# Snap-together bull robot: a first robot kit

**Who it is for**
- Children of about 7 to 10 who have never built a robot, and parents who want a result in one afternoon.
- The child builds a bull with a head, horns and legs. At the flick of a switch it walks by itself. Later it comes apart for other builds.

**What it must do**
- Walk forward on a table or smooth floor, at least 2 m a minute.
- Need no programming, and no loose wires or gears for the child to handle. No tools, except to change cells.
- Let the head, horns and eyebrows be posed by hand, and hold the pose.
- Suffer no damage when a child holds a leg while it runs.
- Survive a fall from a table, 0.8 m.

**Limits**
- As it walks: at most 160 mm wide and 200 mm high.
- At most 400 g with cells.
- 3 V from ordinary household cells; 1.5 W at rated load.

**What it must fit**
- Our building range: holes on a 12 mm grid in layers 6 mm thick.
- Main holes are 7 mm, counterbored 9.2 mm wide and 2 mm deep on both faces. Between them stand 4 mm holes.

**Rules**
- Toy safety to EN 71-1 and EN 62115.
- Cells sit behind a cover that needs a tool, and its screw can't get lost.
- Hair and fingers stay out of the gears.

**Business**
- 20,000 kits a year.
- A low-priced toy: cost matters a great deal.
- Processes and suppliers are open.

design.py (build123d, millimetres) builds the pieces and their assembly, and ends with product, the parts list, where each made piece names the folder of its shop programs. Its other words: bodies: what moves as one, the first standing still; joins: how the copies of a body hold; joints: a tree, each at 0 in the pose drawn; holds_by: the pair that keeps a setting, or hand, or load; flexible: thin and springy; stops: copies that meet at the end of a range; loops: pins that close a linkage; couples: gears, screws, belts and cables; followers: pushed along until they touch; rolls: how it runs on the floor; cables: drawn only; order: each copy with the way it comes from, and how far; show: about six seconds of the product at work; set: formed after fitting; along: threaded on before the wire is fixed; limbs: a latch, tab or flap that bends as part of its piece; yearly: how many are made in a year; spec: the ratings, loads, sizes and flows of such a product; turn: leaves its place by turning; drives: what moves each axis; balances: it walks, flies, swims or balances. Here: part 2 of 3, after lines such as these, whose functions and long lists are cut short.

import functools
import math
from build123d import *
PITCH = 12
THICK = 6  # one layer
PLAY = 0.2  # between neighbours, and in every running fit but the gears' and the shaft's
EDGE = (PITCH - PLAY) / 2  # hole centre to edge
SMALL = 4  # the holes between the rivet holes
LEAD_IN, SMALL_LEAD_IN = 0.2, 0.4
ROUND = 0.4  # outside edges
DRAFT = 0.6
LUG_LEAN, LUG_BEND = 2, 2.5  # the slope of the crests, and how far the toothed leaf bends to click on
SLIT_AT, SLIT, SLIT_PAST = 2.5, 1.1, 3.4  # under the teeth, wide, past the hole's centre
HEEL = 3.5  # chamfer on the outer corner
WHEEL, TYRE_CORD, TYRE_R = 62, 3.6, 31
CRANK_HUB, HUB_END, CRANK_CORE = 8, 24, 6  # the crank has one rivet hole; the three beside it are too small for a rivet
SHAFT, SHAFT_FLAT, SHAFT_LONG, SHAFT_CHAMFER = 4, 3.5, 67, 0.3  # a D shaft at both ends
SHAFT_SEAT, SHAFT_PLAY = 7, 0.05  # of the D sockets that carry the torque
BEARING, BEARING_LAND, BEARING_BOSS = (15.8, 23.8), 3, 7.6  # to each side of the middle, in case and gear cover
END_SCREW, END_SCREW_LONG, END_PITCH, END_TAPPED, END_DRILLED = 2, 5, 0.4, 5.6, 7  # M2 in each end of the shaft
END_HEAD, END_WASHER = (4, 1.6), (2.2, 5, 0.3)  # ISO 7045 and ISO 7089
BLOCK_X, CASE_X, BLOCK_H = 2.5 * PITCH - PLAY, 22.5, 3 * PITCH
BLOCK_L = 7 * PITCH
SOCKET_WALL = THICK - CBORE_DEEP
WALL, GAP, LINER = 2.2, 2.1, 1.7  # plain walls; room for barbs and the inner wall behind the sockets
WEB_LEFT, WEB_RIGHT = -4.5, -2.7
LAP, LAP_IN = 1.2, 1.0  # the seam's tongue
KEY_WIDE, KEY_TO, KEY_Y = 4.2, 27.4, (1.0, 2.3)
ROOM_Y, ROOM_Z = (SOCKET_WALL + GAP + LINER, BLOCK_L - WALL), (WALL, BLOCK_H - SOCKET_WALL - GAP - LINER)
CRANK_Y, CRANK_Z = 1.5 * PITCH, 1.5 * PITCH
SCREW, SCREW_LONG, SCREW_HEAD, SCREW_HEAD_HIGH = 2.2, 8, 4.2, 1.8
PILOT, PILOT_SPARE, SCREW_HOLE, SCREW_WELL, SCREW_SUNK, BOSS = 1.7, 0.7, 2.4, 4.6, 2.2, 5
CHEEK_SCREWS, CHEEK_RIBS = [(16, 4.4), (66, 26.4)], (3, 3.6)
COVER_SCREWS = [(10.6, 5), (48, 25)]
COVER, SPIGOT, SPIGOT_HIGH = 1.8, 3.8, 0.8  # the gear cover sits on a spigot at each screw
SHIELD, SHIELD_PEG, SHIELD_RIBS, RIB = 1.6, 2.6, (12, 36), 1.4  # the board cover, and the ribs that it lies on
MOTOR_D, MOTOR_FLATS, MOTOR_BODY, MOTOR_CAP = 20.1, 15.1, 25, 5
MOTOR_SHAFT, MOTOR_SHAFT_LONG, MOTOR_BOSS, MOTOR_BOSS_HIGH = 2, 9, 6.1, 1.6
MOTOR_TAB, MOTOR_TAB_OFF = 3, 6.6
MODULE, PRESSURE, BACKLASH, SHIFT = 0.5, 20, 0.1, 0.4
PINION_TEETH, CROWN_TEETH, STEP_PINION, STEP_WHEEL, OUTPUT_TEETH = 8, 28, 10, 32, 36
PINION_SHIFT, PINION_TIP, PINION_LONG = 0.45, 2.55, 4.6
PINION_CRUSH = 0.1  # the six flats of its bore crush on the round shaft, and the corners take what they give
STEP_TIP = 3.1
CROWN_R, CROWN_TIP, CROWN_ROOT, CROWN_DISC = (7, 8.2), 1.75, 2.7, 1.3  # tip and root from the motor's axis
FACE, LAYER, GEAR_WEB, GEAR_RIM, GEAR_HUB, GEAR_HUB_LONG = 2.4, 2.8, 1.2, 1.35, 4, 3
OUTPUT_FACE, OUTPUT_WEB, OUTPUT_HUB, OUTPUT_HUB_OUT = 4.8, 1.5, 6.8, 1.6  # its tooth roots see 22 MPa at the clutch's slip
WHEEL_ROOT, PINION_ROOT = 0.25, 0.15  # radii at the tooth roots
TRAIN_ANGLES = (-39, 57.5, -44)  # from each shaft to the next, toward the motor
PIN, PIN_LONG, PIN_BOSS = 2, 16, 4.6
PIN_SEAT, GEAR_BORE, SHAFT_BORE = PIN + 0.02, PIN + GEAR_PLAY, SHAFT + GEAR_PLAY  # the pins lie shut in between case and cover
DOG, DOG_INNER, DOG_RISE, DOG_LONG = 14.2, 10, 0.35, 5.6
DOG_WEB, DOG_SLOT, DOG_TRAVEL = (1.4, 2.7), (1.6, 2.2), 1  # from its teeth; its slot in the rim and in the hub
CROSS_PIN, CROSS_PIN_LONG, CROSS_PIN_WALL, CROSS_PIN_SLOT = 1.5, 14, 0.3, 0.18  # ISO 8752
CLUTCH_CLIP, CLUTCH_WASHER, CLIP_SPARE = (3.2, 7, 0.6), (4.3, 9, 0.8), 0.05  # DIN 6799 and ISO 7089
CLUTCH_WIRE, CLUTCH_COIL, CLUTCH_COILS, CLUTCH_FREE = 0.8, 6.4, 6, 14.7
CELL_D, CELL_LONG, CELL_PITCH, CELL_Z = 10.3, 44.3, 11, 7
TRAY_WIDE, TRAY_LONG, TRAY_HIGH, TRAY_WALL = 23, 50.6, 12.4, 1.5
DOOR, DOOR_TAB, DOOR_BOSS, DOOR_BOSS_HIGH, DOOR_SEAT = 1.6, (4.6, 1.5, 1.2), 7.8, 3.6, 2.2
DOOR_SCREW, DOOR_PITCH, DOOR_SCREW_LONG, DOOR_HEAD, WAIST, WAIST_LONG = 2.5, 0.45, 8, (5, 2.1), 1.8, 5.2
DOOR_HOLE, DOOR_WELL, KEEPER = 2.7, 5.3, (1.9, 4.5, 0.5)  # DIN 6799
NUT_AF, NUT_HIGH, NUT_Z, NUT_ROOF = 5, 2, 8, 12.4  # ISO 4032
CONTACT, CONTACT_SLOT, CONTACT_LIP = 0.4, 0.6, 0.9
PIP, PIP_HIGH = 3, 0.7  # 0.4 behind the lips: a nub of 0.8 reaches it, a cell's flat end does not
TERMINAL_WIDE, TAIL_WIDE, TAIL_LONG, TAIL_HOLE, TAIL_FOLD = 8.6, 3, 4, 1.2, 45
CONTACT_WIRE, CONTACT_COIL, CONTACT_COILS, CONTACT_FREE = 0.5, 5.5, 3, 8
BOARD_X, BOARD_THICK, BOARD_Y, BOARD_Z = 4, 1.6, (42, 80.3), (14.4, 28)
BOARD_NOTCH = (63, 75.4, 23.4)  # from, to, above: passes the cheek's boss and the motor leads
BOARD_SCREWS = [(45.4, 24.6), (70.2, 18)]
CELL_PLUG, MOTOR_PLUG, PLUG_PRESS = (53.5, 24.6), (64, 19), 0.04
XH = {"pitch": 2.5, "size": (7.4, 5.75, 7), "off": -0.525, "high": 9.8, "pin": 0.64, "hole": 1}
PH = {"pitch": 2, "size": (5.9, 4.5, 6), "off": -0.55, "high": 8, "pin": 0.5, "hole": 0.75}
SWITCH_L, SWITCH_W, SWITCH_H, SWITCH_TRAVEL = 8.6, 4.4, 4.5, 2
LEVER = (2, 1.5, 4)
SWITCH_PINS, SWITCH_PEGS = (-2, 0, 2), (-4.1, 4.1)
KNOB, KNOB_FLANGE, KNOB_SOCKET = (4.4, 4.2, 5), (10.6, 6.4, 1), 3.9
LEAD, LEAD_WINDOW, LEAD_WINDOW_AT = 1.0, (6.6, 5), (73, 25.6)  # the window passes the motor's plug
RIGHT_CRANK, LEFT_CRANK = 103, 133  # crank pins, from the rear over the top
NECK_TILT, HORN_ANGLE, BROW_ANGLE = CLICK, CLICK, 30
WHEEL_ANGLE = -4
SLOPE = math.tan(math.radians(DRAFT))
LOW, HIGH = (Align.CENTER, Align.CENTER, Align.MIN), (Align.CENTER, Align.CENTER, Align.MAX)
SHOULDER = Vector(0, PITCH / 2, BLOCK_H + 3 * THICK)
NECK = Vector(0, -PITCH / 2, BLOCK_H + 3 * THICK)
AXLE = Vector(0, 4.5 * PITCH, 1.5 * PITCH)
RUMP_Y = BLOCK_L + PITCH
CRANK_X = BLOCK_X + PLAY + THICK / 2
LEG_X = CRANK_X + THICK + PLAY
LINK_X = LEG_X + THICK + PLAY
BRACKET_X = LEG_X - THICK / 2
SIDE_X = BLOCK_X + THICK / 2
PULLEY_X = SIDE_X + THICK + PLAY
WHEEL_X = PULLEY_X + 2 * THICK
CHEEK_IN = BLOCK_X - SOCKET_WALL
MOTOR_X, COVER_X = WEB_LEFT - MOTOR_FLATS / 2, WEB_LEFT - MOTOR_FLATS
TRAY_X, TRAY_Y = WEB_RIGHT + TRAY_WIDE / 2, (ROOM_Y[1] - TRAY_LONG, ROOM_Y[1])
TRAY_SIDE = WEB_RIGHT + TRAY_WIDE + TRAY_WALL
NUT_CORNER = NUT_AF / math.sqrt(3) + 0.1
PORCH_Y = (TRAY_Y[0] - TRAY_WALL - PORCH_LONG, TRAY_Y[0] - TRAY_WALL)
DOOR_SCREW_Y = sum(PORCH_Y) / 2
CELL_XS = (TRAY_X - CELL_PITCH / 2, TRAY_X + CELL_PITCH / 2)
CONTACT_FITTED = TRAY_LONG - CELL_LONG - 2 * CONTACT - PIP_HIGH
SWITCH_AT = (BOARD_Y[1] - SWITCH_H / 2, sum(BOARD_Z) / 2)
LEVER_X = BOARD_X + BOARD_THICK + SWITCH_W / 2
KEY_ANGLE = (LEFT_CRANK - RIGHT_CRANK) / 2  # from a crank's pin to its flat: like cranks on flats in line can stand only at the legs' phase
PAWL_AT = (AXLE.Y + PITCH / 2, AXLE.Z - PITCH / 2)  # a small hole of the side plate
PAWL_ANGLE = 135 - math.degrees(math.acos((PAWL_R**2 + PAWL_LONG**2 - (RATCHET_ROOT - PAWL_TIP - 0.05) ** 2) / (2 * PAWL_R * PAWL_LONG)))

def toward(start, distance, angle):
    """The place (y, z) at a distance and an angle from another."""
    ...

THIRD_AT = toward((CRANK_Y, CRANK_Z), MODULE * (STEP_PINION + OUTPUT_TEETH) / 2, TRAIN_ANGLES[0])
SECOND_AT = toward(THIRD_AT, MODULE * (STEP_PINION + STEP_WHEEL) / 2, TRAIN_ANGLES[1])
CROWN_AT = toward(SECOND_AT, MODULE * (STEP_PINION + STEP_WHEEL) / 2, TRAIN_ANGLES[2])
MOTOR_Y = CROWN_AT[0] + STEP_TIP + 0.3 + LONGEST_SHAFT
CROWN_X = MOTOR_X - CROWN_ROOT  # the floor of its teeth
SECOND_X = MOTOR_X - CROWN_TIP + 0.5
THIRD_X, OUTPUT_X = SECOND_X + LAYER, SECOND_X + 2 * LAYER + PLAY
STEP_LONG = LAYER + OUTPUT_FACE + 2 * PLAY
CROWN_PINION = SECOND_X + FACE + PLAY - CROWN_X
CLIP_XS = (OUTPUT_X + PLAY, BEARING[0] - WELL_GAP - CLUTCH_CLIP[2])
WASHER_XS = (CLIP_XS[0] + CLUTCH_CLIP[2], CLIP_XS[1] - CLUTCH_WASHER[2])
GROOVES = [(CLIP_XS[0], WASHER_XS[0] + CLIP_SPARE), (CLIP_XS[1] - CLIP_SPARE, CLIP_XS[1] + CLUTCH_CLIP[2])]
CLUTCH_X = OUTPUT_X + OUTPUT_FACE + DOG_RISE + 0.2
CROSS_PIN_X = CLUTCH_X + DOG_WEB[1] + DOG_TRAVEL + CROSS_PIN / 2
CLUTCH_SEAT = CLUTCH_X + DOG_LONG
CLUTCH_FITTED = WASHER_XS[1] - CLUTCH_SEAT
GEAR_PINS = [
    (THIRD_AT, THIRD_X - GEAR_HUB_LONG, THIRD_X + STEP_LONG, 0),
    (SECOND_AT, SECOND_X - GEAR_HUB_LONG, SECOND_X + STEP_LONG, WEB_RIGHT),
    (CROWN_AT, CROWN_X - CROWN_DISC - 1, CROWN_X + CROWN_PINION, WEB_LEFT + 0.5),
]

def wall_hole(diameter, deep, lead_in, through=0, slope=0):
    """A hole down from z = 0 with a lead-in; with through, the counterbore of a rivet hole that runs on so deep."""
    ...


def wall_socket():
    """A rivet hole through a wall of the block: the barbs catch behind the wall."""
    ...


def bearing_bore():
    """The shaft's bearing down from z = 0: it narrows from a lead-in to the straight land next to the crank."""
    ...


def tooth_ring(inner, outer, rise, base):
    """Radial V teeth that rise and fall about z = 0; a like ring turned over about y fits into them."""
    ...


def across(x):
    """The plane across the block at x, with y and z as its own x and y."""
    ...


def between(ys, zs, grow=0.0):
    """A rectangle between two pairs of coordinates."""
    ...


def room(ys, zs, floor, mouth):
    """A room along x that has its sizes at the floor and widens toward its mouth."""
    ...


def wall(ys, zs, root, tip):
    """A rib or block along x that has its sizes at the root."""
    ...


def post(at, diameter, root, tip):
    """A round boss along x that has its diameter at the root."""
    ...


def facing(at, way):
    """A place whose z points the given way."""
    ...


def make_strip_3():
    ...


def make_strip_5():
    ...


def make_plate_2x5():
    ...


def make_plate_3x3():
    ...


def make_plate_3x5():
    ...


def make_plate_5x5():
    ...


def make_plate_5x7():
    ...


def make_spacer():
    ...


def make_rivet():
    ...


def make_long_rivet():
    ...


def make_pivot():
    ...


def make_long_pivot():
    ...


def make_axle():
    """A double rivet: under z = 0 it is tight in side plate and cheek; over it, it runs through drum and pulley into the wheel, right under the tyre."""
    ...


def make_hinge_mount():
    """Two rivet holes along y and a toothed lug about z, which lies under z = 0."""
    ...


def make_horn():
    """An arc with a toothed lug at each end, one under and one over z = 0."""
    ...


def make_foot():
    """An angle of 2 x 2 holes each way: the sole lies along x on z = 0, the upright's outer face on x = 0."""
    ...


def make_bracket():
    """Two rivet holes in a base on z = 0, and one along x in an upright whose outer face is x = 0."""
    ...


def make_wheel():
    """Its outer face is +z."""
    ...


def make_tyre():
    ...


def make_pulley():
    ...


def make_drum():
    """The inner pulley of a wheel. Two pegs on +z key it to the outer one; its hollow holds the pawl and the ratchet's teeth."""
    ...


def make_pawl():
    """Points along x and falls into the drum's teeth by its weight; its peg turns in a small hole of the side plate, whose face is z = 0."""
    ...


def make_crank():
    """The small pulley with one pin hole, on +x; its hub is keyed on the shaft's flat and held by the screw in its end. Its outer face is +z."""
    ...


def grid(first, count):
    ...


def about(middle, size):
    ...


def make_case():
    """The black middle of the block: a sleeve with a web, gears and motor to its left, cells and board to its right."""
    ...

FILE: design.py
def cheek(side):
    """A grey side of the block, with its sockets and the hole that passes the crank's hub; side is 1 for the right."""
    outline, taken = ((0, BLOCK_L), (0, BLOCK_H)), [(CRANK_Y, CRANK_Z), *CHEEK_SCREWS]
    sockets = [(y, z) for y in grid(PITCH / 2, 7) for z in grid(PITCH / 2, 3) if min(math.dist((y, z), at) for at in taken) > PITCH / 2]
    with BuildPart() as piece:
        add(wall(*outline, CASE_X, BLOCK_X))
        fillet(piece.edges().filter_by(Axis.Z).group_by(Axis.X)[-1], EDGE)
        fillet([e for e in piece.edges() if abs(e.center().Z - BLOCK_H / 2) > BLOCK_H / 2 - 1 and e.center().X > CASE_X + 0.1], ROUND)
        add(room((WALL - 0.3, BLOCK_L - WALL + 0.3), (WALL - 0.3, BLOCK_H - WALL + 0.3), CHEEK_IN, CASE_X - 1), mode=Mode.SUBTRACT)
        with BuildSketch(across(CASE_X)):  # takes the case's tongue
            add(between(*outline, 0.05 - LAP_IN))
        extrude(amount=LAP + 0.1, mode=Mode.SUBTRACT)
        with Locations(facing((BLOCK_X, CRANK_Y, CRANK_Z), (1, 0, 0))):
            add(wall_hole(CRANK_HUB + 0.6, SOCKET_WALL, SMALL_LEAD_IN, slope=SLOPE), mode=Mode.SUBTRACT)
        with Locations(*[facing((BLOCK_X, *at), (1, 0, 0)) for at in sockets]):
            add(wall_socket(), mode=Mode.SUBTRACT)
        with Locations(*[facing((BLOCK_X, y, z), (1, 0, 0)) for y in grid(PITCH, 6) for z in grid(PITCH, 2)]):
            add(wall_hole(SMALL, THICK / 2, SMALL_LEAD_IN), mode=Mode.SUBTRACT)
        with Locations(*[facing((BLOCK_X, *at), (1, 0, 0)) for at in CHEEK_SCREWS]):
            add(wall_hole(SCREW_WELL, SCREW_SUNK, LEAD_IN), mode=Mode.SUBTRACT)
            Cylinder(SCREW_HOLE / 2, SOCKET_WALL, align=HIGH, mode=Mode.SUBTRACT)
        # The window in which the case's key shows
        add(room((KEY_Y[0] - 0.05, PITCH / 2), about(CRANK_Z, KEY_WIDE + PLAY), BLOCK_X, CASE_X + LAP), mode=Mode.SUBTRACT)
        with Locations((KEY_TO - 1, 0, CRANK_Z)):
            Box(THICK, THICK, KEY_WIDE + PLAY, align=(Align.MIN, Align.CENTER, Align.CENTER), mode=Mode.SUBTRACT)
        if side < 0:
            mirror(about=Plane.YZ, mode=Mode.REPLACE)
    return piece.part


def make_left_cheek():
    return cheek(-1)


def make_right_cheek():
    return cheek(1)


def make_gear_cover():
    """Holds the shaft's left bearing and the gear pins' other ends, and keeps the motor in its cradle."""
    with BuildPart() as cover:
        with BuildSketch(across(COVER_X)) as outline:
            add(between(ROOM_Y, ROOM_Z, -0.1))
            fillet(outline.vertices(), 1)
            with Locations(*COVER_SCREWS):
                Circle(SCREW_HOLE / 2, mode=Mode.SUBTRACT)
            for (y, z), way in zip(CHEEK_SCREWS, (-1, 1)):
                with Locations((y, z + way * BOSS / 2)):
                    SlotCenterToCenter(BOSS, BOSS + 0.4, rotation=90, mode=Mode.SUBTRACT)
        extrude(amount=-COVER)
        with Locations(*[facing((COVER_X, *at), (1, 0, 0)) for at in COVER_SCREWS]):
            add(wall_hole(SPIGOT + SHAFT_PLAY, SPIGOT_HIGH, LEAD_IN), mode=Mode.SUBTRACT)
        for end in BEARING:
            add(post((CRANK_Y, CRANK_Z), BEARING_BOSS, COVER_X - COVER / 2, -end))
        with Locations(facing((-BEARING[0], CRANK_Y, CRANK_Z), (1, 0, 0))):
            add(bearing_bore(), mode=Mode.SUBTRACT)
        for at, gear_start, _, pin_end in GEAR_PINS:
            add(post(at, PIN_BOSS, COVER_X, gear_start - PLAY / 2))
            with Locations(facing((gear_start - PLAY / 2, *at), (1, 0, 0))):
                add(wall_hole(PIN_SEAT, gear_start - pin_end + PIN_LONG, 0.3), mode=Mode.SUBTRACT)
    return cover.part


def make_board_cover():
    """Shuts terminals, leads and board off from the right cheek's sockets. The cheek holds it by its pegs, and its finger keeps the door's nut in place."""
    with BuildPart() as cover:
        with BuildSketch(across(TRAY_SIDE)) as outline:
            add(between(ROOM_Y, ROOM_Z, (TRAY_SIDE - WEB_RIGHT) * SLOPE - 0.1))
            fillet(outline.vertices(), ROUND)
            with Locations((CRANK_Y, CRANK_Z)):
                Circle(BEARING_BOSS / 2 + 0.05, mode=Mode.SUBTRACT)
            for (y, z), wide, way in zip(CHEEK_SCREWS, CHEEK_RIBS, (-1, 1)):
                with Locations((y, z)):
                    Circle(BOSS / 2 - 0.1, mode=Mode.SUBTRACT)
                with Locations((y, z + way * BOSS / 2)):
                    Rectangle(wide, BOSS, mode=Mode.SUBTRACT)
        extrude(amount=SHIELD)
        for at in [(y * PITCH, z * PITCH) for y, z in ((1, 2), (2, 1), (3, 2), (6, 1))]:
            add(post(at, SHIELD_PEG, TRAY_SIDE + SHIELD, CHEEK_IN))
        add(wall(about(DOOR_SCREW_Y, NUT_AF - PLAY), (NUT_Z + PLAY, NUT_Z + NUT_HIGH), TRAY_SIDE, TRAY_X + NUT_CORNER))
        chamfer(cover.edges().group_by(Axis.X)[0], 0.3)
    return cover.part


def make_door():
    """The cell door: a tab at the rear and a sunk, captive screw at the front."""
    rear = TRAY_Y[1] - 2 * PLAY
    with BuildPart() as door:
        with BuildSketch() as outline:
            add(between(about(TRAY_X, TRAY_WIDE - 2 * PLAY), (PORCH_Y[0] + PLAY, rear)))
            fillet(outline.vertices(), 0.6)
        extrude(amount=DOOR)
        with BuildSketch(Plane.XY.offset(DOOR)):
            with Locations((TRAY_X, DOOR_SCREW_Y)):
                Circle(DOOR_BOSS / 2)
        extrude(amount=DOOR_BOSS_HIGH - DOOR)
        with BuildSketch(Plane.XY.offset(DOOR)):
            add(between(about(TRAY_X, DOOR_TAB[0]), (rear - 3, TRAY_Y[1] + DOOR_TAB[1])))
        extrude(amount=DOOR_TAB[2])
        chamfer(door.edges().group_by(Axis.Y)[-1].sort_by(Axis.Z)[-1], 0.4)
        with Locations(facing((TRAY_X, DOOR_SCREW_Y, 0), (0, 0, -1))):
            add(wall_hole(DOOR_WELL, DOOR_SEAT, LEAD_IN), mode=Mode.SUBTRACT)
            Cylinder(DOOR_HOLE / 2, DOOR_BOSS_HIGH, align=HIGH, mode=Mode.SUBTRACT)
    return door.part


def make_knob():
    """Lies on the switch's lever; its flange keeps it behind the rear wall and closes the slot."""
    with BuildPart() as knob:
        with BuildSketch():
            Rectangle(*KNOB[:2])
        extrude(amount=KNOB[2], taper=DRAFT)
        fillet(knob.edges().filter_by_position(Axis.Z, 1, KNOB[2]), ROUND)
        with BuildSketch():
            RectangleRounded(*KNOB_FLANGE[:2], 0.8)
        extrude(amount=KNOB_FLANGE[2])
        with BuildSketch():
            Rectangle(LEVER[0] + PLAY + 0.05, LEVER[1] + PLAY + 0.05)
        extrude(amount=KNOB_SOCKET, taper=DRAFT, mode=Mode.SUBTRACT)
        chamfer(knob.faces().sort_by(Axis.Z)[0].inner_wires()[0].edges(), 0.3)
    return knob.part


# ---------------------------------------------------------------- gears and clutch

def half_tooth(teeth, shift, radius):
    """Half the angle that an involute tooth takes at a radius, with its share of the backlash."""
    pitch_r, pressure = MODULE * teeth / 2, math.radians(PRESSURE)
    there = math.acos(min(1, pitch_r * math.cos(pressure) / radius))
    thick = MODULE * (math.pi / 2 + 2 * shift * math.tan(pressure)) - BACKLASH / 2
    return thick / 2 / pitch_r + math.tan(pressure) - pressure - math.tan(there) + there


def gear(teeth, shift, root_round, tip=None):
    """The outline of an involute spur gear with rounded roots, with a tooth on +x."""
    pitch_r = MODULE * teeth / 2
    tip, root = tip or pitch_r + MODULE * (1 + shift), pitch_r - MODULE * (1.25 - shift)
    start = max(root, pitch_r * math.cos(math.radians(PRESSURE)))
    flank = [(r, half_tooth(teeth, shift, r)) for r in (start, (start + tip) / 2, tip)]
    foot = flank[0][1]
    with BuildSketch() as outline:
        with BuildLine():
            for k in range(teeth):
                at = lambda r, a: (r * math.cos(a + 2 * math.pi * k / teeth), r * math.sin(a + 2 * math.pi * k / teeth))
                for side in (-1, 1):
                    ThreePointArc(*[at(r, side * a) for r, a in flank])
                    if start > root:
                        Line(at(root, side * foot), at(start, side * foot))
                ThreePointArc(at(tip, -flank[2][1]), at(tip, 0), at(tip, flank[2][1]))
                ThreePointArc(at(root, foot), at(root, math.pi / teeth), at(root, 2 * math.pi / teeth - foot))
        make_face()
        fillet([corner for corner in outline.vertices() if Vector(corner).length < root + 0.01], root_round)
    return outline.sketch


def make_pinion():
    with BuildPart() as pinion:
        with BuildSketch():
            add(gear(PINION_TEETH, PINION_SHIFT, PINION_ROOT, PINION_TIP))
            RegularPolygon((MOTOR_SHAFT - PINION_CRUSH) / 2, 6, major_radius=False, mode=Mode.SUBTRACT)
        extrude(amount=PINION_LONG)
        Cone(MOTOR_SHAFT / 2 + 0.2, MOTOR_SHAFT / 2 - 0.2, 0.4, align=LOW, mode=Mode.SUBTRACT)
    return pinion.part


def crown_tooth():
    """A crown tooth on +x: at each radius it is the rack that the motor's pinion rolls on there."""
    with BuildPart() as tooth:
        for radius in CROWN_R:
            rolling = radius * PINION_TEETH / CROWN_TEETH
            lean = math.tan(math.acos(MODULE * PINION_TEETH / 2 * math.cos(math.radians(PRESSURE)) / rolling))
            half = math.pi * radius / CROWN_TEETH - rolling * half_tooth(PINION_TEETH, PINION_SHIFT, rolling) - BACKLASH / 4
            low, high = half + (CROWN_ROOT - rolling) * lean, half - (rolling - CROWN_TIP) * lean
            with BuildSketch(across(radius)):
                Polygon((-low, 0), (low, 0), (high, CROWN_ROOT - CROWN_TIP), (-high, CROWN_ROOT - CROWN_TIP), align=None)
        loft(ruled=True)
    return tooth.part


def make_crown_gear():
    with BuildPart() as crown:
        Cylinder(CROWN_R[1] + 0.1, CROWN_DISC, align=HIGH)
        Cylinder(GEAR_HUB / 2, CROWN_DISC + 1, align=HIGH)
        with PolarLocations(0, CROWN_TEETH):
            add(crown_tooth())
        extrude(gear(STEP_PINION, SHIFT, PINION_ROOT, STEP_TIP), CROWN_PINION)
        Cylinder(GEAR_BORE / 2, 2 * PIN_LONG, mode=Mode.SUBTRACT)
    return crown.part


def gear_wheel(teeth, face, web):
    """A spur wheel, cored out from z = 0 to a web inside its rim."""
    with BuildPart() as wheel:
        extrude(gear(teeth, -SHIFT, WHEEL_ROOT), face, dir=(0, 0, 1))
        with BuildSketch():
            Circle(MODULE * (teeth / 2 - 1.25 - SHIFT) - GEAR_RIM)
        extrude(amount=face - web, taper=2, mode=Mode.SUBTRACT)
    return wheel.part


def make_step_gear():
    with BuildPart() as step:
        add(gear_wheel(STEP_WHEEL, FACE, GEAR_WEB))
        extrude(Pos(0, 0, FACE) * gear(STEP_PINION, SHIFT, PINION_ROOT, STEP_TIP), STEP_LONG - FACE, dir=(0, 0, 1))
        with BuildSketch(Plane.XY.offset(FACE - GEAR_WEB)):
            Circle(GEAR_HUB / 2 + 0.05)
        extrude(amount=GEAR_WEB - FACE - GEAR_HUB_LONG, taper=DRAFT)
        Cylinder(GEAR_BORE / 2, 2 * PIN_LONG, mode=Mode.SUBTRACT)
    return step.part


def dog_teeth():
    return tooth_ring(DOG_INNER / 2, DOG / 2 - 0.1, DOG_RISE, DOG_RISE + 0.4)


def make_output_gear():
    """Turns freely on the round shaft, against a washer and a clip in its hollow, and drives the dog by its face teeth."""
    with BuildPart() as wheel:
        add(gear_wheel(OUTPUT_TEETH, OUTPUT_FACE, OUTPUT_WEB))
        with Locations((0, 0, WASHER_XS[0] + CLUTCH_WASHER[2] - OUTPUT_X)):
            Cylinder(OUTPUT_HUB / 2, OUTPUT_X + OUTPUT_FACE + OUTPUT_HUB_OUT - WASHER_XS[0] - CLUTCH_WASHER[2], align=LOW)
        with Locations((0, 0, CLUTCH_X - OUTPUT_X)):
            add(dog_teeth())
        with Locations((0, 0, OUTPUT_FACE + OUTPUT_HUB_OUT)):
            add(wall_hole(SHAFT_BORE, OUTPUT_FACE + OUTPUT_HUB_OUT, LEAD_IN), mode=Mode.SUBTRACT)
    return wheel.part


def make_dog():
    """Drives the ends of the shaft's cross pin by the slots in its rim; its teeth ride out of the gear's when a leg is held."""
    with BuildPart() as dog:
        with BuildSketch(Plane.XY.offset(-DOG_RISE - 0.1)):
            Circle(DOG / 2)
        extrude(amount=DOG_RISE + 0.1 - DOG_LONG, taper=DRAFT)
        add(dog_teeth())
        Cylinder(DOG_INNER / 2, DOG_WEB[0], align=HIGH, mode=Mode.SUBTRACT)
        with BuildSketch(Plane.XY.offset(-DOG_LONG)):
            Circle(DOG_INNER / 2)
            Circle(OUTPUT_HUB / 2, mode=Mode.SUBTRACT)
            Rectangle(DOG + 1, DOG_SLOT[0])
            Rectangle(OUTPUT_HUB + 1, DOG_SLOT[1])
        extrude(amount=DOG_LONG - DOG_WEB[1], mode=Mode.SUBTRACT)
        with Locations((0, 0, -DOG_WEB[0])):
            add(wall_hole(SHAFT + PLAY, DOG_LONG, LEAD_IN), mode=Mode.SUBTRACT)
    return dog.part


def make_shaft():
    """Round where gear and bearings run; the flats at its ends and the cross pin's hole lie on +x."""
    core = (END_SCREW - END_PITCH) / 2
    with BuildPart() as shaft:
        with BuildSketch(Plane.XZ):  # each end: chamfer, thread and drilled hole
            end = [(SHAFT / 2, SHAFT_CHAMFER), (SHAFT / 2 - SHAFT_CHAMFER, 0), (END_SCREW / 2, 0), (END_SCREW / 2, END_TAPPED), (core, END_TAPPED),
                   (core, END_DRILLED), (0, END_DRILLED + core / math.tan(math.radians(59)))]
            Polygon(*[(r, deep - SHAFT_LONG / 2) for r, deep in end[::-1]], *[(r, SHAFT_LONG / 2 - deep) for r, deep in end], align=None)
            for groove in GROOVES:
                add(between((CLUTCH_CLIP[0] / 2, SHAFT), groove), mode=Mode.SUBTRACT)
        revolve(axis=Axis.Z)
        with BuildSketch(Plane.XZ):
            for side in (-1, 1):
                add(between((SHAFT_FLAT - SHAFT / 2, SHAFT), sorted((side * BEARING[1], side * SHAFT_LONG))))
        extrude(amount=SHAFT, both=True, mode=Mode.SUBTRACT)
        with Locations((0, 0, CROSS_PIN_X)):
            Cylinder(CROSS_PIN / 2, 2 * SHAFT, rotation=(0, 90, 0), mode=Mode.SUBTRACT)
    return shaft.part


def coil(outer, wire, long):
    with BuildPart() as spring:
        with BuildSketch():
            Circle(outer / 2)
            Circle(outer / 2 - wire, mode=Mode.SUBTRACT)
        extrude(amount=long)
    return spring.part


def make_clutch_spring():
    return coil(CLUTCH_COIL, CLUTCH_WIRE, CLUTCH_FITTED)


# ---------------------------------------------------------------- contacts and board

def make_contact_spring():
    return coil(CONTACT_COIL, CONTACT_WIRE, CONTACT_FITTED)


CONTACT_HIGH = TRAY_HIGH - DOOR - PLAY
BRIDGE_NOTCH = (DOOR_TAB[0] + 1, DOOR_TAB[2] + 0.4)


PIP_AT, TAIL_ROOT, TAIL_EYE = CELL_Z - DOOR - PLAY, CONTACT_HIGH + TRAY_WALL - 0.2, TAIL_LONG - 1.6
# Each plate: its width, its tail, its pips, the notch in its lower edge, and whether the tail has an eye for a lead
TERMINAL = {"wide": TERMINAL_WIDE, "tail": 0, "pips": [0], "notch": None, "eye": True}
BRIDGE = {"wide": TERMINAL_WIDE + CELL_PITCH, "tail": CELL_PITCH / 2, "pips": [-CELL_PITCH / 2, CELL_PITCH / 2], "notch": BRIDGE_NOTCH, "eye": False}


def contact_outline(plan, top=TAIL_ROOT + TAIL_LONG):
    """A contact plate as it is blanked, with its tail up to top."""
    x, (left, right), notch = plan["wide"] / 2, about(plan["tail"], TAIL_WIDE), plan["notch"]
    lower = [(-notch[0] / 2, 0), (-notch[0] / 2, notch[1]), (notch[0] / 2, notch[1]), (notch[0] / 2, 0)] if notch else []
    return [(-x, 0), *lower, (x, 0), (x, CONTACT_HIGH - 0.4), (x - 0.4, CONTACT_HIGH), (right, CONTACT_HIGH), (right, top), (left, top), (left, CONTACT_HIGH),
            (0.4 - x, CONTACT_HIGH), (-x, CONTACT_HIGH - 0.4)]


def folded_tail(fold):
    """Where the tail's straight end lies, once it is folded at a radius of one thickness; y runs on from the flat."""
    return Pos(0, TAIL_ROOT, 2 * CONTACT) * Rot(fold, 0, 0) * Pos(0, -1.5 * CONTACT * math.radians(fold), -2 * CONTACT)


def contact(plan, fold):
    """A contact plate whose pips face +z; its tail is folded over the tray's roof once it is in its slot."""
    with BuildPart() as plate:
        with BuildSketch():
            Polygon(*contact_outline(plan, TAIL_ROOT), align=None)
        extrude(amount=CONTACT)
        if fold:
            revolve(plate.faces().sort_by(Axis.Y)[-1], Axis((0, TAIL_ROOT, 2 * CONTACT), (1, 0, 0)), fold)
        with BuildSketch(Plane(folded_tail(fold))):
            add(between(about(plan["tail"], TAIL_WIDE), (1.5 * CONTACT * math.radians(fold), TAIL_LONG)))
            if plan["eye"]:
                with Locations((plan["tail"], TAIL_EYE)):
                    Circle(TAIL_HOLE / 2, mode=Mode.SUBTRACT)
        extrude(amount=CONTACT)
        for base, mode in ((CONTACT, Mode.ADD), (0, Mode.SUBTRACT)):
            with Locations(*[(x, PIP_AT, base) for x in plan["pips"]]):
                Cone(PIP / 2 + PIP_HIGH, PIP / 2, PIP_HIGH, align=LOW, mode=mode)
    return plate.part


def make_terminal():
    return contact(TERMINAL, TAIL_FOLD)


def make_bridge():
    return contact(BRIDGE, TAIL_FOLD)


def board_outline():
    (front, rear), (low, high), (start, end, level) = BOARD_Y, BOARD_Z, BOARD_NOTCH
    with BuildSketch() as outline:
        Polygon((front, low), (rear, low), (rear, high), (end, high), (end, level), (start, level), (start, high), (front, high), align=None)
        fillet(outline.vertices(), 1)
    return outline.sketch


def make_board():
    """Its own x and y are the block's y and z."""
    with BuildPart() as board:
        with BuildSketch():
            add(board_outline())
            with Locations(*BOARD_SCREWS):
                Circle(SCREW_HOLE / 2, mode=Mode.SUBTRACT)
            for at, kind in ((CELL_PLUG, XH), (MOTOR_PLUG, PH)):
                with Locations(at):
                    with GridLocations(kind["pitch"], 0, 2, 1):
                        Circle(kind["hole"] / 2, mode=Mode.SUBTRACT)
            for offsets, diameter in ((SWITCH_PINS, 0.9), (SWITCH_PEGS, 1.5)):
                with Locations(*[(SWITCH_AT[0], SWITCH_AT[1] + off) for off in offsets]):
                    Circle(diameter / 2, mode=Mode.SUBTRACT)
        extrude(amount=BOARD_THICK)
    return board.part


# ---------------------------------------------------------------- bought parts

def make_motor():
    with BuildPart() as motor:
        for less, top, long in ((0, 0, MOTOR_BODY - MOTOR_CAP), (1, MOTOR_CAP - MOTOR_BODY, MOTOR_CAP)):  # can and end cap
            with BuildSketch(Plane.XY.offset(top)):
                Circle((MOTOR_D - less) / 2)
                Rectangle(MOTOR_D + 1, MOTOR_FLATS - less, mode=Mode.INTERSECT)
            extrude(amount=-long)
        fillet(motor.faces().sort_by(Axis.Z)[-1].edges(), 0.9)
        Cylinder(MOTOR_BOSS / 2, MOTOR_BOSS_HIGH, align=LOW)
        Cylinder(MOTOR_SHAFT / 2 + 0.02, 2 * MOTOR_BOSS_HIGH + 2, mode=Mode.SUBTRACT)
        with Locations((0, 0, -MOTOR_BODY)):
            Cylinder(MOTOR_BOSS / 2, MOTOR_TAB / 2, align=HIGH)
            with GridLocations(2 * MOTOR_TAB_OFF, 0, 2, 1):
                Box(0.4, 2, MOTOR_TAB, align=HIGH)
    return motor.part


def make_motor_shaft():
    inside = MOTOR_BOSS_HIGH + 0.9
    with BuildPart() as shaft:
        with Locations((0, 0, -inside)):
            Cylinder(MOTOR_SHAFT / 2, MOTOR_SHAFT_LONG + inside, align=LOW)
        chamfer(shaft.edges().group_by(Axis.Z)[-1], 0.2)
    return shaft.part


def make_switch():
    with BuildPart() as body:
        with Locations(Location((0, 0, SWITCH_W / 2), (90, 0, 0))):
            Box(SWITCH_L - 0.4, SWITCH_W - 0.4, SWITCH_H)
            with Locations((0, 0, 0.4)):
                Box(SWITCH_L, SWITCH_W, SWITCH_H - 0.8)
            with Locations((0, 0, SWITCH_H / 2)):
                Box(LEVER[0] + SWITCH_TRAVEL + 0.2, LEVER[1] + 0.2, 2, mode=Mode.SUBTRACT)
        with Locations(*[(x, 0, -1.2) for x in SWITCH_PINS]):
            Box(0.6, 0.4, 4)
        with Locations(*[(x, 0, -1) for x in SWITCH_PEGS]):
            Box(0.3, 1.1, 4)
    return body.part


def make_switch_lever():
    with BuildPart() as lever:
        with Locations(Location((-SWITCH_TRAVEL / 2, 0, SWITCH_W / 2), (90, 0, 0))):
            with Locations((0, 0, SWITCH_H / 2 - 0.95)):
                Box(LEVER[0], LEVER[1], LEVER[2] + 0.95, align=LOW)
    return lever.part


def header(kind):
    """A two-way board header."""
    long, wide, high = kind["size"]
    with BuildPart() as body:
        with Locations((0, kind["off"], 0)):
            Box(long, wide, high, align=LOW)
            with Locations((0, 0, 1.5)):
                Box(long - 1, wide - 1, high, align=LOW, mode=Mode.SUBTRACT)
                with Locations((0, wide / 2, 0)):  # keyway
                    Box(1, 2, high, align=LOW, mode=Mode.SUBTRACT)
        with GridLocations(kind["pitch"], 0, 2, 1):
            Box(kind["pin"], kind["pin"], 3.4, align=HIGH)
    return body.part


def plug(kind):
    """The crimp plug as it sits in that header."""
    long, wide, _ = kind["size"]
    with BuildPart() as body:
        with Locations((0, kind["off"], 1.5)):
            Box(long - 1 + PLUG_PRESS, wide - 1 + PLUG_PRESS, kind["high"] - 1.5, align=LOW)
            with Locations((0, wide / 2 - 0.5, 0)):  # key
                Box(0.9, 1, kind["high"] - 1.5, align=LOW)
        with Locations((0, kind["off"], kind["high"])):
            Box(long - 0.1, wide, 0.8, align=HIGH)
    return body.part


def make_header():
    return header(PH)


def make_plug():
    return plug(PH)


def make_cell_header():
    return header(XH)


def make_cell_plug():
    return plug(XH)


def make_cell():
    with BuildPart() as cell:
        Cylinder(CELL_D / 2, CELL_LONG - 1.2, align=LOW)
        chamfer(cell.edges().filter_by(GeomType.CIRCLE), 0.4)
        Cylinder(3.7 / 2, CELL_LONG, align=LOW)
    return cell.part


def make_pin():
    with BuildPart() as pin:
        Cylinder(PIN / 2, PIN_LONG, align=LOW)
        chamfer(pin.edges().filter_by(GeomType.CIRCLE), 0.2)
    return pin.part


def pan_screw(diameter, long, head, point):
    """A pan head screw with a cross recess; point: its tip's radius and length."""
    with BuildPart() as screw:
        with BuildSketch(Plane.XZ) as section:
            Polygon((0, head[1]), (0, -long), (point[0], -long), (diameter / 2, point[1] - long), (diameter / 2, 0), (head[0] / 2, 0), (head[0] / 2, head[1]), align=None)
            fillet(section.vertices().group_by(Axis.X)[-1].sort_by(Axis.Y)[-1], 0.8)
        revolve(axis=Axis.Z)
        with Locations((0, 0, head[1])):
            for angle in (0, 90):
                Box(2.2, 0.5, 2, rotation=(0, 0, angle), mode=Mode.SUBTRACT)
    return screw.part


def make_screw():
    return pan_screw(SCREW, SCREW_LONG, (SCREW_HEAD, SCREW_HEAD_HIGH), (0.2, 1.8))


def make_end_screw():
    return pan_screw(END_SCREW, END_SCREW_LONG, END_HEAD, (0.75, 0.25))


def make_door_screw():
    with BuildPart() as screw:
        add(pan_screw(DOOR_SCREW, DOOR_SCREW_LONG, DOOR_HEAD, (0.95, 0.3)))
        with BuildSketch():
            Circle(DOOR_SCREW)
            Circle(WAIST / 2, mode=Mode.SUBTRACT)
        extrude(amount=-WAIST_LONG, mode=Mode.SUBTRACT)
    return screw.part


def make_door_nut():
    with BuildPart() as nut:
        with BuildSketch():
            RegularPolygon(NUT_AF / 2, 6, major_radius=False)
            Circle(DOOR_SCREW / 2, mode=Mode.SUBTRACT)
        extrude(amount=NUT_HIGH)
    return nut.part


def ring(bore, outside, thick, opening=0):
    """A washer, or with an opening toward +x an E-clip."""
    with BuildPart() as flat:
        with BuildSketch():
            Circle(outside / 2)
            Circle(bore / 2, mode=Mode.SUBTRACT)
            if opening:
                Rectangle(outside, opening * bore, align=(Align.MIN, Align.CENTER), mode=Mode.SUBTRACT)
        extrude(amount=thick)
    return flat.part


def make_end_washer():
    return ring(*END_WASHER)


def make_clutch_washer():
    return ring(*CLUTCH_WASHER)


def make_clutch_clip():
    return ring(*CLUTCH_CLIP, opening=0.85)


def make_keeper():
    return ring(*KEEPER, opening=0.85)


def make_cross_pin():
    with BuildPart() as pin:
        Cylinder(CROSS_PIN / 2, CROSS_PIN_LONG)
        chamfer(pin.edges().filter_by(GeomType.CIRCLE), 0.35, CROSS_PIN_WALL / 2)
        Cylinder(CROSS_PIN / 2 - CROSS_PIN_WALL, CROSS_PIN_LONG, mode=Mode.SUBTRACT)
        with Locations((0, -CROSS_PIN / 2, 0)):
            Box(CROSS_PIN_SLOT, CROSS_PIN, CROSS_PIN_LONG, mode=Mode.SUBTRACT)
    return pin.part


# ---------------------------------------------------------------- where everything stands

def leg_pose(crank_angle):
    """The four-bar of one leg: its crank pin, its knee, and how far link and leg are turned about x."""
    pin = Vector(0, *toward((CRANK_Y, CRANK_Z), PITCH, crank_angle))
    link, thigh, reach = 4 * PITCH, math.hypot(PITCH, 2 * PITCH), pin - SHOULDER
    bearing = math.degrees(math.atan2(reach.Z, reach.Y) - math.acos((link**2 + reach.length**2 - thigh**2) / (2 * link * reach.length)))
    knee = Vector(0, *toward((SHOULDER.Y, SHOULDER.Z), link, bearing))
    return pin, knee, bearing + 90, math.degrees(math.atan2((pin - knee).Z, (pin - knee).Y) - math.atan2(2, 1))


SIDES = (-1, 1)  # left and right, seen from the front
PINS, KNEES, LINK_ANGLES, LEG_ANGLES = zip(leg_pose(LEFT_CRANK), leg_pose(RIGHT_CRANK))

TYRE_OUTER = TYRE_R + TYRE_CORD / 2


def stance(crank_angle):
    """With the tyres and that crank's heel on the floor: how far the body stands nose up, and how far the heel is ahead of the axle."""
    _, knee, _, angle = leg_pose(crank_angle)
    line = AXLE - (Pos(knee) * Rot(angle, 0, 0) * Pos(0, PITCH + EDGE - HEEL * SLOPE, -3 * PITCH)).position
    return math.degrees(math.atan2(line.Z, line.Y) - math.asin(TYRE_OUTER / line.length)), math.sqrt(line.length**2 - TYRE_OUTER**2)


@functools.cache
def gained(turn, step=5):
    """How far the wheels roll while the cranks turn on from the pose: the lower heel draws them along, and the pawls hold them while it slides forward."""
    if turn <= 0:
        return 0
    crank = max(LEFT_CRANK, RIGHT_CRANK, key=lambda start: stance(start + turn - step / 2)[0]) + turn
    return gained(turn - step) + max(0, stance(crank - step)[1] - stance(crank)[1])


# It stands nose up, on both tyres and the right heel.
NOSE_UP = stance(RIGHT_CRANK)[0]
BODY = Pos(0, AXLE.Y, TYRE_OUTER) * Rot(-NOSE_UP, 0, 0) * Pos(-AXLE)
# The head's frame: x across, y into the face, z up it, from the front of the muzzle's middle hole.
HEAD_AT = BODY * Pos(NECK) * Rot(-NECK_TILT, 0, 0) * Pos(0, -4 * THICK, -2 * PITCH)
LEGS = [BODY * Pos(knee) * Rot(angle, 0, 0) for knee, angle in zip(KNEES, LEG_ANGLES)]
LINKS = [BODY * Pos(SHOULDER) * Rot(angle, 0, 0) for angle in LINK_ANGLES]
WHEELS = BODY * Pos(AXLE) * Rot(WHEEL_ANGLE, 0, 0)
OVER = Rot(0, 180, 0)
HORN_MOUNTS = [HEAD_AT * Rot(0, turn, 0) * Pos(-3 * PITCH, 0, side * -4 * PITCH) * Rot(0, 0, 180) for side, turn in zip(SIDES, (0, 180))]
NECK_MOUNTS = [BODY * Plane(origin=NECK + Vector(side * PITCH, 0, 0), x_dir=(0, -1, 0), z_dir=(1, 0, 0)).location for side in SIDES]

MOUNTS = HORN_MOUNTS + NECK_MOUNTS + [place * Rot(0, 0, 90 - NECK_TILT) * OVER for place in NECK_MOUNTS]
HORNS = [place * Rot(0, 0, HORN_ANGLE) * OVER for place in HORN_MOUNTS]
BROWS = [HEAD_AT * Pos(side * PITCH, 0, 2 * PITCH) * Rot(0, -side * BROW_ANGLE, 0) for side in SIDES]
BOARD = BODY * across(BOARD_X).location
TERMINALS = [BODY * Pos(x, TRAY_Y[0], DOOR + PLAY) * Rot(0, 0, 180) * Rot(90, 0, 0) for x in CELL_XS]
SWITCH = BOARD * Pos(*SWITCH_AT, BOARD_THICK) * Rot(0, 0, 90)
MOTOR = BODY * facing((MOTOR_X, MOTOR_Y, CROWN_AT[1]), (0, -1, 0))
UP, DOWN, FRONT, REAR, LEFT, RIGHT = (0, 0, 1), (0, 0, -1), (0, -1, 0), (0, 1, 0), (-1, 0, 0), (1, 0, 0)


def on_axle(x, at, angle):
    return BODY * across(x).location * Pos(*at) * Rot(0, 0, angle)


def meshing(angle, teeth, other, line):
    """How a gear stands to mesh with one that has a tooth at angle; line runs from that one's centre to its own."""
    return line + 180 - (angle - line) * teeth / other + 180 / other


SHAFT_ANGLE = RIGHT_CRANK + KEY_ANGLE
THIRD_ANGLE = meshing(SHAFT_ANGLE, OUTPUT_TEETH, STEP_PINION, TRAIN_ANGLES[0])
SECOND_ANGLE = meshing(THIRD_ANGLE, STEP_WHEEL, STEP_PINION, TRAIN_ANGLES[1])
CROWN_ANGLE = meshing(SECOND_ANGLE, STEP_WHEEL, STEP_PINION, TRAIN_ANGLES[2])
PINION_ANGLE = 90 - (CROWN_ANGLE + 180 / CROWN_TEETH) * CROWN_TEETH / PINION_TEETH


def spot(frame, *at):
    """A point of a frame in the product's coordinates."""
    return list((frame * Pos(*at)).position)


def way(frame, direction):
    return list((frame * Pos(direction)).position - frame.position)


if __name__ == "__main__":
    strip_3, strip_5, plate_2x5, plate_3x5 = make_strip_3(), make_strip_5(), make_plate_2x5(), make_plate_3x5()
    short, long, pivot, long_pivot = make_rivet(), make_long_rivet(), make_pivot(), make_long_pivot()
    mount, horn, foot, bracket, spacer = make_hinge_mount(), make_horn(), make_foot(), make_bracket(), make_spacer()
    wheel, tyre, pulley, crank, step_gear = make_wheel(), make_tyre(), make_pulley(), make_crank(), make_step_gear()
    screw, pin, cell, terminal, contact_spring = make_screw(), make_pin(), make_cell(), make_terminal(), make_contact_spring()
    end_screw, end_washer, clutch_clip, clutch_washer = make_end_screw(), make_end_washer(), make_clutch_clip(), make_clutch_washer()
    axle, drum, pawl = make_axle(), make_drum(), make_pawl()
    on_face, crank_axis = Rot(90, 0, 0), (CRANK_Y, CRANK_Z)
    deck, upper_deck, top = BLOCK_H + THICK, BLOCK_H + 2 * THICK, BLOCK_H + 3 * THICK
    assembly = Compound(children=[
        BODY * make_case(),  # Case-1
        BODY * make_left_cheek(),  # Left cheek-1
        BODY * make_right_cheek(),  # Right cheek-1
        BODY * make_gear_cover(),  # Gear cover-1
        BODY * make_board_cover(),  # Board cover-1
        BODY * make_door(),  # Cell door-1
        *[BODY * facing((side * (BLOCK_X - SCREW_SUNK), *at), (side, 0, 0)) * screw for side in SIDES for at in CHEEK_SCREWS],  # Screw
        *[BODY * facing((COVER_X - COVER, *at), LEFT) * screw for at in COVER_SCREWS],  # Screw
        *[BOARD * Pos(*at, BOARD_THICK) * screw for at in BOARD_SCREWS],  # Screw
        BODY * facing((TRAY_X, DOOR_SCREW_Y, DOOR_SEAT), DOWN) * make_door_screw(),  # Door screw-1
        BODY * Pos(TRAY_X, DOOR_SCREW_Y, DOOR_BOSS_HIGH) * make_keeper(),  # Screw keeper-1
        BODY * Pos(TRAY_X, DOOR_SCREW_Y, NUT_Z) * make_door_nut(),  # Door nut-1
        MOTOR * make_motor(),  # Motor-1
        MOTOR * make_motor_shaft(),  # Motor shaft-1
        MOTOR * Pos(0, 0, MOTOR_BOSS_HIGH + 2) * Rot(0, 0, PINION_ANGLE) * make_pinion(),  # Motor pinion-1
        *[on_axle(end - PIN_LONG, at, 0) * pin for at, _, _, end in GEAR_PINS],  # Gear pin
        on_axle(CROWN_X, CROWN_AT, CROWN_ANGLE) * make_crown_gear(),  # Crown gear-1
        on_axle(SECOND_X, SECOND_AT, SECOND_ANGLE) * step_gear,  # Step gear-1
        on_axle(THIRD_X, THIRD_AT, THIRD_ANGLE) * step_gear,  # Step gear-2
        on_axle(OUTPUT_X, crank_axis, SHAFT_ANGLE) * make_output_gear(),  # Output gear-1
        on_axle(CLUTCH_X, crank_axis, SHAFT_ANGLE) * OVER * make_dog(),  # Clutch dog-1
        on_axle(CROSS_PIN_X, crank_axis, SHAFT_ANGLE) * Rot(0, 90, 0) * make_cross_pin(),  # Cross pin-1
        on_axle(CLUTCH_SEAT, crank_axis, 0) * make_clutch_spring(),  # Clutch spring-1
        *[on_axle(x, crank_axis, 0) * clutch_washer for x in WASHER_XS],  # Clutch washer
        *[on_axle(x, crank_axis, 0) * clutch_clip for x in CLIP_XS],  # Clutch clip
        on_axle(0, crank_axis, SHAFT_ANGLE) * make_shaft(),  # Output shaft-1
        on_axle(-CRANK_X, crank_axis, LEFT_CRANK - 180) * OVER * crank,  # Crank disc-1
        on_axle(CRANK_X, crank_axis, RIGHT_CRANK) * crank,  # Crank disc-2
        *[BODY * facing((side * SHAFT_LONG / 2, *crank_axis), (side, 0, 0)) * end_washer for side in SIDES],  # Crank washer
        *[BODY * facing((side * (SHAFT_LONG / 2 + END_WASHER[2]), *crank_axis), (side, 0, 0)) * end_screw for side in SIDES],  # Crank screw
        *[place * terminal for place in TERMINALS],  # Cell terminal
        BODY * Pos(TRAY_X, TRAY_Y[1], DOOR + PLAY) * on_face * make_bridge(),  # Cell bridge-1
        BODY * facing((CELL_XS[0], TRAY_Y[0] + CONTACT, CELL_Z), REAR) * contact_spring,  # Contact spring-1
        BODY * facing((CELL_XS[1], TRAY_Y[1] - CONTACT, CELL_Z), FRONT) * contact_spring,  # Contact spring-2
        BODY * facing((CELL_XS[0], TRAY_Y[0] + CONTACT + CONTACT_FITTED, CELL_Z), REAR) * cell,  # Cell-1
        BODY * facing((CELL_XS[1], TRAY_Y[1] - CONTACT - CONTACT_FITTED, CELL_Z), FRONT) * cell,  # Cell-2
        BOARD * make_board(),  # Switch board-1
        SWITCH * make_switch(),  # Switch-1
        SWITCH * make_switch_lever(),  # Switch lever-1
        BODY * facing((LEVER_X, ROOM_Y[1] - KNOB_FLANGE[2] - PLAY / 2, SWITCH_AT[1] - SWITCH_TRAVEL / 2), REAR) * make_knob(),  # Switch knob-1
        BOARD * Pos(*CELL_PLUG, BOARD_THICK) * make_cell_header(),  # Cell socket-1
        BOARD * Pos(*CELL_PLUG, BOARD_THICK) * make_cell_plug(),  # Cell plug-1
        BOARD * Pos(*MOTOR_PLUG, BOARD_THICK) * make_header(),  # Plug socket-1
        BOARD * Pos(*MOTOR_PLUG, BOARD_THICK) * make_plug(),  # Lead plug-1

        BODY * Pos(0, BLOCK_L / 2, deck - THICK / 2) * make_plate_5x7(),  # Green plate 5x7-1
        BODY * Pos(0, 1.5 * PITCH, upper_deck - THICK / 2) * plate_3x5,  # Green plate 3x5-1
        *[on_axle(side * SIDE_X, (AXLE.Y + PITCH, AXLE.Z), 0) * plate_3x5 for side in SIDES],  # Green plate 3x5
        BODY * Pos(0, RUMP_Y - 1.5 * PITCH, upper_deck - THICK / 2) * Rot(0, 0, 90) * plate_3x5,  # Green plate 3x5-4
        BODY * Pos(0, RUMP_Y, deck - THICK / 2) * plate_2x5,  # Green plate 2x5-1
        *[LINKS[k] * facing((side * LINK_X, 0, -2 * PITCH), (-side, 0, 0)) * strip_5 for k, side in enumerate(SIDES)],  # Green strip 5
        *[BODY * Pos(side * BRACKET_X, SHOULDER.Y, upper_deck) * Rot(0, 0, 90 + side * 90) * bracket for side in SIDES],  # Black bracket
        *[BODY * Pos(side * BRACKET_X, RUMP_Y + PITCH / 2, BLOCK_H - THICK) * Rot(0, 0, 90 + side * 90) * bracket for side in SIDES],  # Green bracket
        *[on_axle(side * LEG_X, (SHOULDER.Y, SHOULDER.Z), 0) * spacer for side in SIDES],  # Spacer

        *[LEGS[k] * facing((side * LEG_X, PITCH / 2, 0), RIGHT) * plate_2x5 for k, side in enumerate(SIDES)],  # White plate 2x5
        *[LEGS[k] * Pos(side * (LEG_X + 1.5 * THICK), PITCH / 2, -3 * PITCH) * Rot(0, 0, 90 + side * 90) * foot for k, side in enumerate(SIDES)],  # Foot
        *[WHEELS * facing((side * WHEEL_X, 0, 0), (side, 0, 0)) * wheel for side in SIDES],  # Wheel
        *[WHEELS * facing((side * WHEEL_X, 0, 0), (side, 0, 0)) * tyre for side in SIDES],  # Tyre
        *[WHEELS * facing((side * (PULLEY_X + THICK), 0, 0), (side, 0, 0)) * pulley for side in SIDES],  # Pulley
        *[WHEELS * facing((side * PULLEY_X, 0, 0), (side, 0, 0)) * drum for side in SIDES],  # Ratchet drum
        *[BODY * Pos(0, *PAWL_AT) * Rot(PAWL_ANGLE - 90, 0, 0) * facing((side * (BLOCK_X + THICK), 0, 0), (side, 0, 0)) * pawl for side in SIDES],  # Pawl
        *[BODY * facing(AXLE + Vector(side * (BLOCK_X + THICK), 0, 0), (side, 0, 0)) * axle for side in SIDES],  # Wheel axle

        HEAD_AT * Pos(0, 1.5 * THICK, 2 * PITCH) * on_face * make_plate_5x5(),  # Green plate 5x5-1
        HEAD_AT * Pos(0, 2.5 * THICK, PITCH) * on_face * make_plate_3x3(),  # Green plate 3x3-1
        HEAD_AT * Pos(0, THICK / 2, 2 * PITCH) * on_face * OVER * plate_3x5,  # Orange plate 3x5-1
        HEAD_AT * Pos(0, THICK / 2, 0) * on_face * OVER * strip_5,  # White strip 5-1
        *[BROWS[k] * Pos(side * PITCH, -THICK / 2, 0) * on_face * strip_3 for k, side in enumerate(SIDES)],  # Orange strip 3
        BODY * Pos(0, 1.5 * PITCH, top - THICK / 2) * strip_3,  # Orange strip 3-3
        *[place * mount for place in MOUNTS],  # Hinge mount
        *[place * horn for place in HORNS],  # Horn

        *[HEAD_AT * facing((x * PITCH, 0, 4 * PITCH), FRONT) * short for x in (-2, -1, 1, 2)],  # Orange rivet
        HEAD_AT * facing((0, 0, 3 * PITCH), FRONT) * short,  # Orange rivet-5
        *[HEAD_AT * facing((side * PITCH, 4 * THICK, z), REAR) * short for side in SIDES for z in (0, PITCH)],  # Orange rivet
        HEAD_AT * facing((0, 0, 0), FRONT) * short,  # White rivet-1
        *[LEGS[k] * facing((side * (LEG_X + 1.5 * THICK), y, z), (side, 0, 0)) * short for k, side in enumerate(SIDES) for y, z in ((0, -PITCH), (PITCH, -2 * PITCH))],  # White rivet
        *[WHEELS * facing((side * (WHEEL_X + THICK / 2), 0, z), (side, 0, 0)) * short for side in SIDES for z in (-PITCH, PITCH)],  # White rivet
        *[HEAD_AT * facing((0, THICK, z), FRONT) * Rot(0, 0, 45) * short for z in (PITCH, 2 * PITCH)],  # Green rivet
        *[HEAD_AT * Pos(side * 3 * PITCH, 0, 4.5 * PITCH) * Rot(0, 0, 90) * short for side in SIDES],  # Green rivet
        *[BODY * facing(NECK + Vector(side * 1.5 * PITCH, 0, 0), (side, 0, 0)) * short for side in SIDES],  # Green rivet
        *[BODY * facing((side * (BLOCK_X + THICK), AXLE.Y + 2 * PITCH, AXLE.Z + z), (side, 0, 0)) * Rot(0, 0, 45) * short for side in SIDES for z in (-PITCH, PITCH)],  # Green rivet
        *[BODY * facing((x * PITCH, RUMP_Y + PITCH / 2, BLOCK_H - THICK), DOWN) * short for x in (-2, -1, 1, 2)],  # Green rivet
        *[BODY * Pos(x * PITCH, RUMP_Y + y * PITCH / 2, upper_deck) * short for x, y in ((-1, -1), (0, 1), (1, -1))],  # Green rivet
        *[HEAD_AT * facing((side * PITCH, -THICK, 2 * PITCH), FRONT) * long for side in SIDES],  # Long black rivet
        *[BODY * Pos(side * 2 * PITCH, SHOULDER.Y, top) * long for side in SIDES],  # Long black rivet
        *[BODY * Pos(side * PITCH, y, top + THICK) * long for side in SIDES for y in grid(PITCH / 2, 2)],  # Long green rivet
        *[BODY * Pos(side * PITCH, y * PITCH, upper_deck) * long for y in (2.5, 4.5, 6.5) for side in SIDES],  # Long green rivet
        *[LEGS[k] * facing((side * (LINK_X + THICK / 2), 0, 0), (side, 0, 0)) * pivot for k, side in enumerate(SIDES)],  # Green pivot
        *[BODY * facing(PINS[k] + Vector(side * (LEG_X + THICK / 2), 0, 0), (side, 0, 0)) * pivot for k, side in enumerate(SIDES)],  # Green pivot
        *[BODY * facing(SHOULDER + Vector(side * (LINK_X + THICK / 2), 0, 0), (side, 0, 0)) * Rot(0, 0, 90) * long_pivot for side in SIDES],  # Long grey pivot
    ])

GREEN, ORANGE, WHITE, BLACK, GREY = "#a8d22d plastic", "#fbab32 plastic", "#eeeef4 plastic", "#18171c plastic", "#b4b9c2 plastic"
NATURAL = "#f1eee2 plastic"
ABS, ACETAL, NYLON, RUBBER = "ABS", "acetal (POM)", "PA6", "rubber NBR"
SPRING_STEEL, SHAFT_STEEL, BRASS = "spring steel", "free-cutting steel 11SMnPb30", "brass C260"
MOTOR_NAME = "small brushed DC motor 130, 3 V, 12000 rpm"
SWITCH_NAME = "slide switch SPDT, 8.6 x 4.4, 2 mm travel, lever 4, right angle"


def made(folder, material, finish):
    return {"folder": folder, "material": material, "finish": finish}


def push_pin(folder, finish):
    """A rivet: its legs, 1.5 thick, spring in as the barbs pass each hole."""
    return made(folder, ACETAL, finish) | {"flexible": True}  # only the legs give; head and shank are stiff


def copies(name, *numbers):
    return [f"{name}-{k}" for k in numbers]


def hinge(name, on, moves, frame, at, axis=RIGHT, **more):
    return {"name": name, "type": "hinge", "on": on, "moves": moves, "at": spot(frame, *at), "axis": way(frame, axis), **more}


def leaf(copy, frame):
    """The toothed leaf of a lug, which bends into its slit."""
    return {"name": f"{copy} leaf", "of": copy, "box": [[-SLIT_PAST, -THICK - 0.5, -SLIT_AT], [THICK + 0.5, THICK + 0.5, 1]],
            "at": spot(frame, -SLIT_PAST, 0, -SLIT_AT / 2), "axis": way(frame, REAR), "range": [0, LUG_BEND]}


def leaves(names, angle=LUG_BEND):
    return {f"{copy} leaf": angle for copy in names}


def put(names, direction=None, travel=25, frame=BODY):
    step = {"put": [names] if isinstance(names, str) else names}
    return step | {"from": way(frame, direction), "travel": travel} if direction else step


def greased(step, where):
    """A step at which the piece first gets silicone grease for plastics, NLGI 2."""
    return step | {"grease": where}


def built(name, *steps):
    return {"group": name, "steps": list(steps)}


def lead(colour, first, last, *points):
    """A 26 AWG lead inside the block, with the way it leaves its first point and enters its last."""
    ends = {0: [way(BODY, first)], len(points) - 1: [way(BODY, last)]}
    return {"d": LEAD, "finish": f"{colour} plastic", "through": [["frame", spot(BODY, *p), *ends.get(k, [])] for k, p in enumerate(points)]}


# Each rivet snaps behind the last piece that it passes.
SNAPS = {
    "Case-1": copies("Long green rivet", *range(5, 11)),
    "Left cheek-1": copies("Green rivet", 7, 8) + ["Wheel axle-1"],
    "Right cheek-1": copies("Green rivet", 9, 10) + ["Wheel axle-2"],
    "Green plate 5x7-1": copies("Long black rivet", 3, 4),
    "Green plate 3x5-1": copies("Long green rivet", 1, 2, 3, 4),
    "Green plate 2x5-1": copies("Green rivet", *range(11, 18)),
    "Black bracket-1": ["Long grey pivot-1"],
    "Black bracket-2": ["Long grey pivot-2"],
    "Crank disc-1": ["Green pivot-3"],
    "Crank disc-2": ["Green pivot-4"],
    "White plate 2x5-1": copies("White rivet", 2, 3) + ["Green pivot-1"],
    "White plate 2x5-2": copies("White rivet", 4, 5) + ["Green pivot-2"],
    "Pulley-1": copies("White rivet", 6, 7),
    "Pulley-2": copies("White rivet", 8, 9),
    "Green plate 5x5-1": copies("Orange rivet", 1, 2, 3, 4, 5) + ["White rivet-1"] + copies("Long black rivet", 1, 2),
    "Green plate 3x3-1": copies("Orange rivet", 6, 7, 8, 9) + copies("Green rivet", 1, 2),
    "Hinge mount-1": ["Green rivet-3"],
    "Horn-2": ["Green rivet-4"],
    "Hinge mount-5": ["Green rivet-5"],
    "Hinge mount-4": ["Green rivet-6"],
}
NECK_LUGS, HORN_LUGS = copies("Hinge mount", 3, 4, 5, 6), [[f"Hinge mount-{k}", f"Horn-{k}"] for k in (1, 2)]
LUGS = dict(zip(copies("Hinge mount", *range(1, 7)) + copies("Horn", 1, 2), MOUNTS + HORNS))
NAMED_SIDES = list(enumerate(zip(("left", "right"), SIDES)))
STEPS, STRIDE = 5, gained(360)  # 59 a turn
CELL_PLUG_X, PLUG_X = (BOARD_X + BOARD_THICK + kind["high"] for kind in (XH, PH))
TAB_Y = MOTOR_Y + MOTOR_BODY + MOTOR_TAB / 2
_, TAIL_Y, TAIL_Z = spot(BODY.inverse() * TERMINALS[0] * folded_tail(TAIL_FOLD), 0, TAIL_EYE, 0)


product = {
    "name": "Snap-together bull robot",
    "yearly": 20000,
    "pieces": {
        "Case": made("case", ABS, BLACK),
        "Left cheek": made("left_cheek", ABS, GREY),
        "Right cheek": made("right_cheek", ABS, GREY),
        "Gear cover": made("gear_cover", ABS, BLACK),
        "Board cover": made("board_cover", ABS, BLACK),
        "Cell door": made("door", ABS, BLACK),
        "Switch knob": made("knob", ABS, GREY),
        "Motor pinion": made("pinion", NYLON, NATURAL),
        "Crown gear": made("crown_gear", ACETAL, NATURAL),
        "Step gear": made("step_gear", NYLON, NATURAL),
        "Output gear": made("output_gear", ACETAL, NATURAL),
        "Clutch dog": made("dog", NYLON, NATURAL),
        "Clutch spring": made("clutch_spring", SPRING_STEEL, "steel"),
        "Output shaft": made("shaft", SHAFT_STEEL, "zinc steel"),
        "Crank disc": made("crank", ACETAL, BLACK),
        "Cell terminal": made("terminal", BRASS, "nickel") | {"set": True},
        "Cell bridge": made("bridge", BRASS, "nickel") | {"set": True},
        "Contact spring": made("contact_spring", SPRING_STEEL, "nickel"),
        "Switch board": made("board", "FR4", "green plastic"),
        "Green plate 5x7": made("plate_5x7", ABS, GREEN),
        "Green plate 5x5": made("plate_5x5", ABS, GREEN),
        "Green plate 3x5": made("plate_3x5", ABS, GREEN),
        "Orange plate 3x5": made("plate_3x5", ABS, ORANGE),
        "Green plate 3x3": made("plate_3x3", ABS, GREEN),
        "Green plate 2x5": made("plate_2x5", ABS, GREEN),
        "White plate 2x5": made("plate_2x5", ABS, WHITE),
        "Green strip 5": made("strip_5", ABS, GREEN),
        "White strip 5": made("strip_5", ABS, WHITE),
        "Orange strip 3": made("strip_3", ABS, ORANGE),
        "Black bracket": made("bracket", ABS, BLACK),
        "Green bracket": made("bracket", ABS, GREEN),
        "Spacer": made("spacer", ABS, WHITE),
        "Foot": made("foot", ABS, WHITE),
        "Hinge mount": made("hinge_mount", ABS, ORANGE),
        "Horn": made("horn", ABS, GREEN),
        "Wheel": made("wheel", ABS, BLACK),
        "Pulley": made("pulley", ABS, BLACK),
        "Ratchet drum": made("drum", ABS, BLACK),
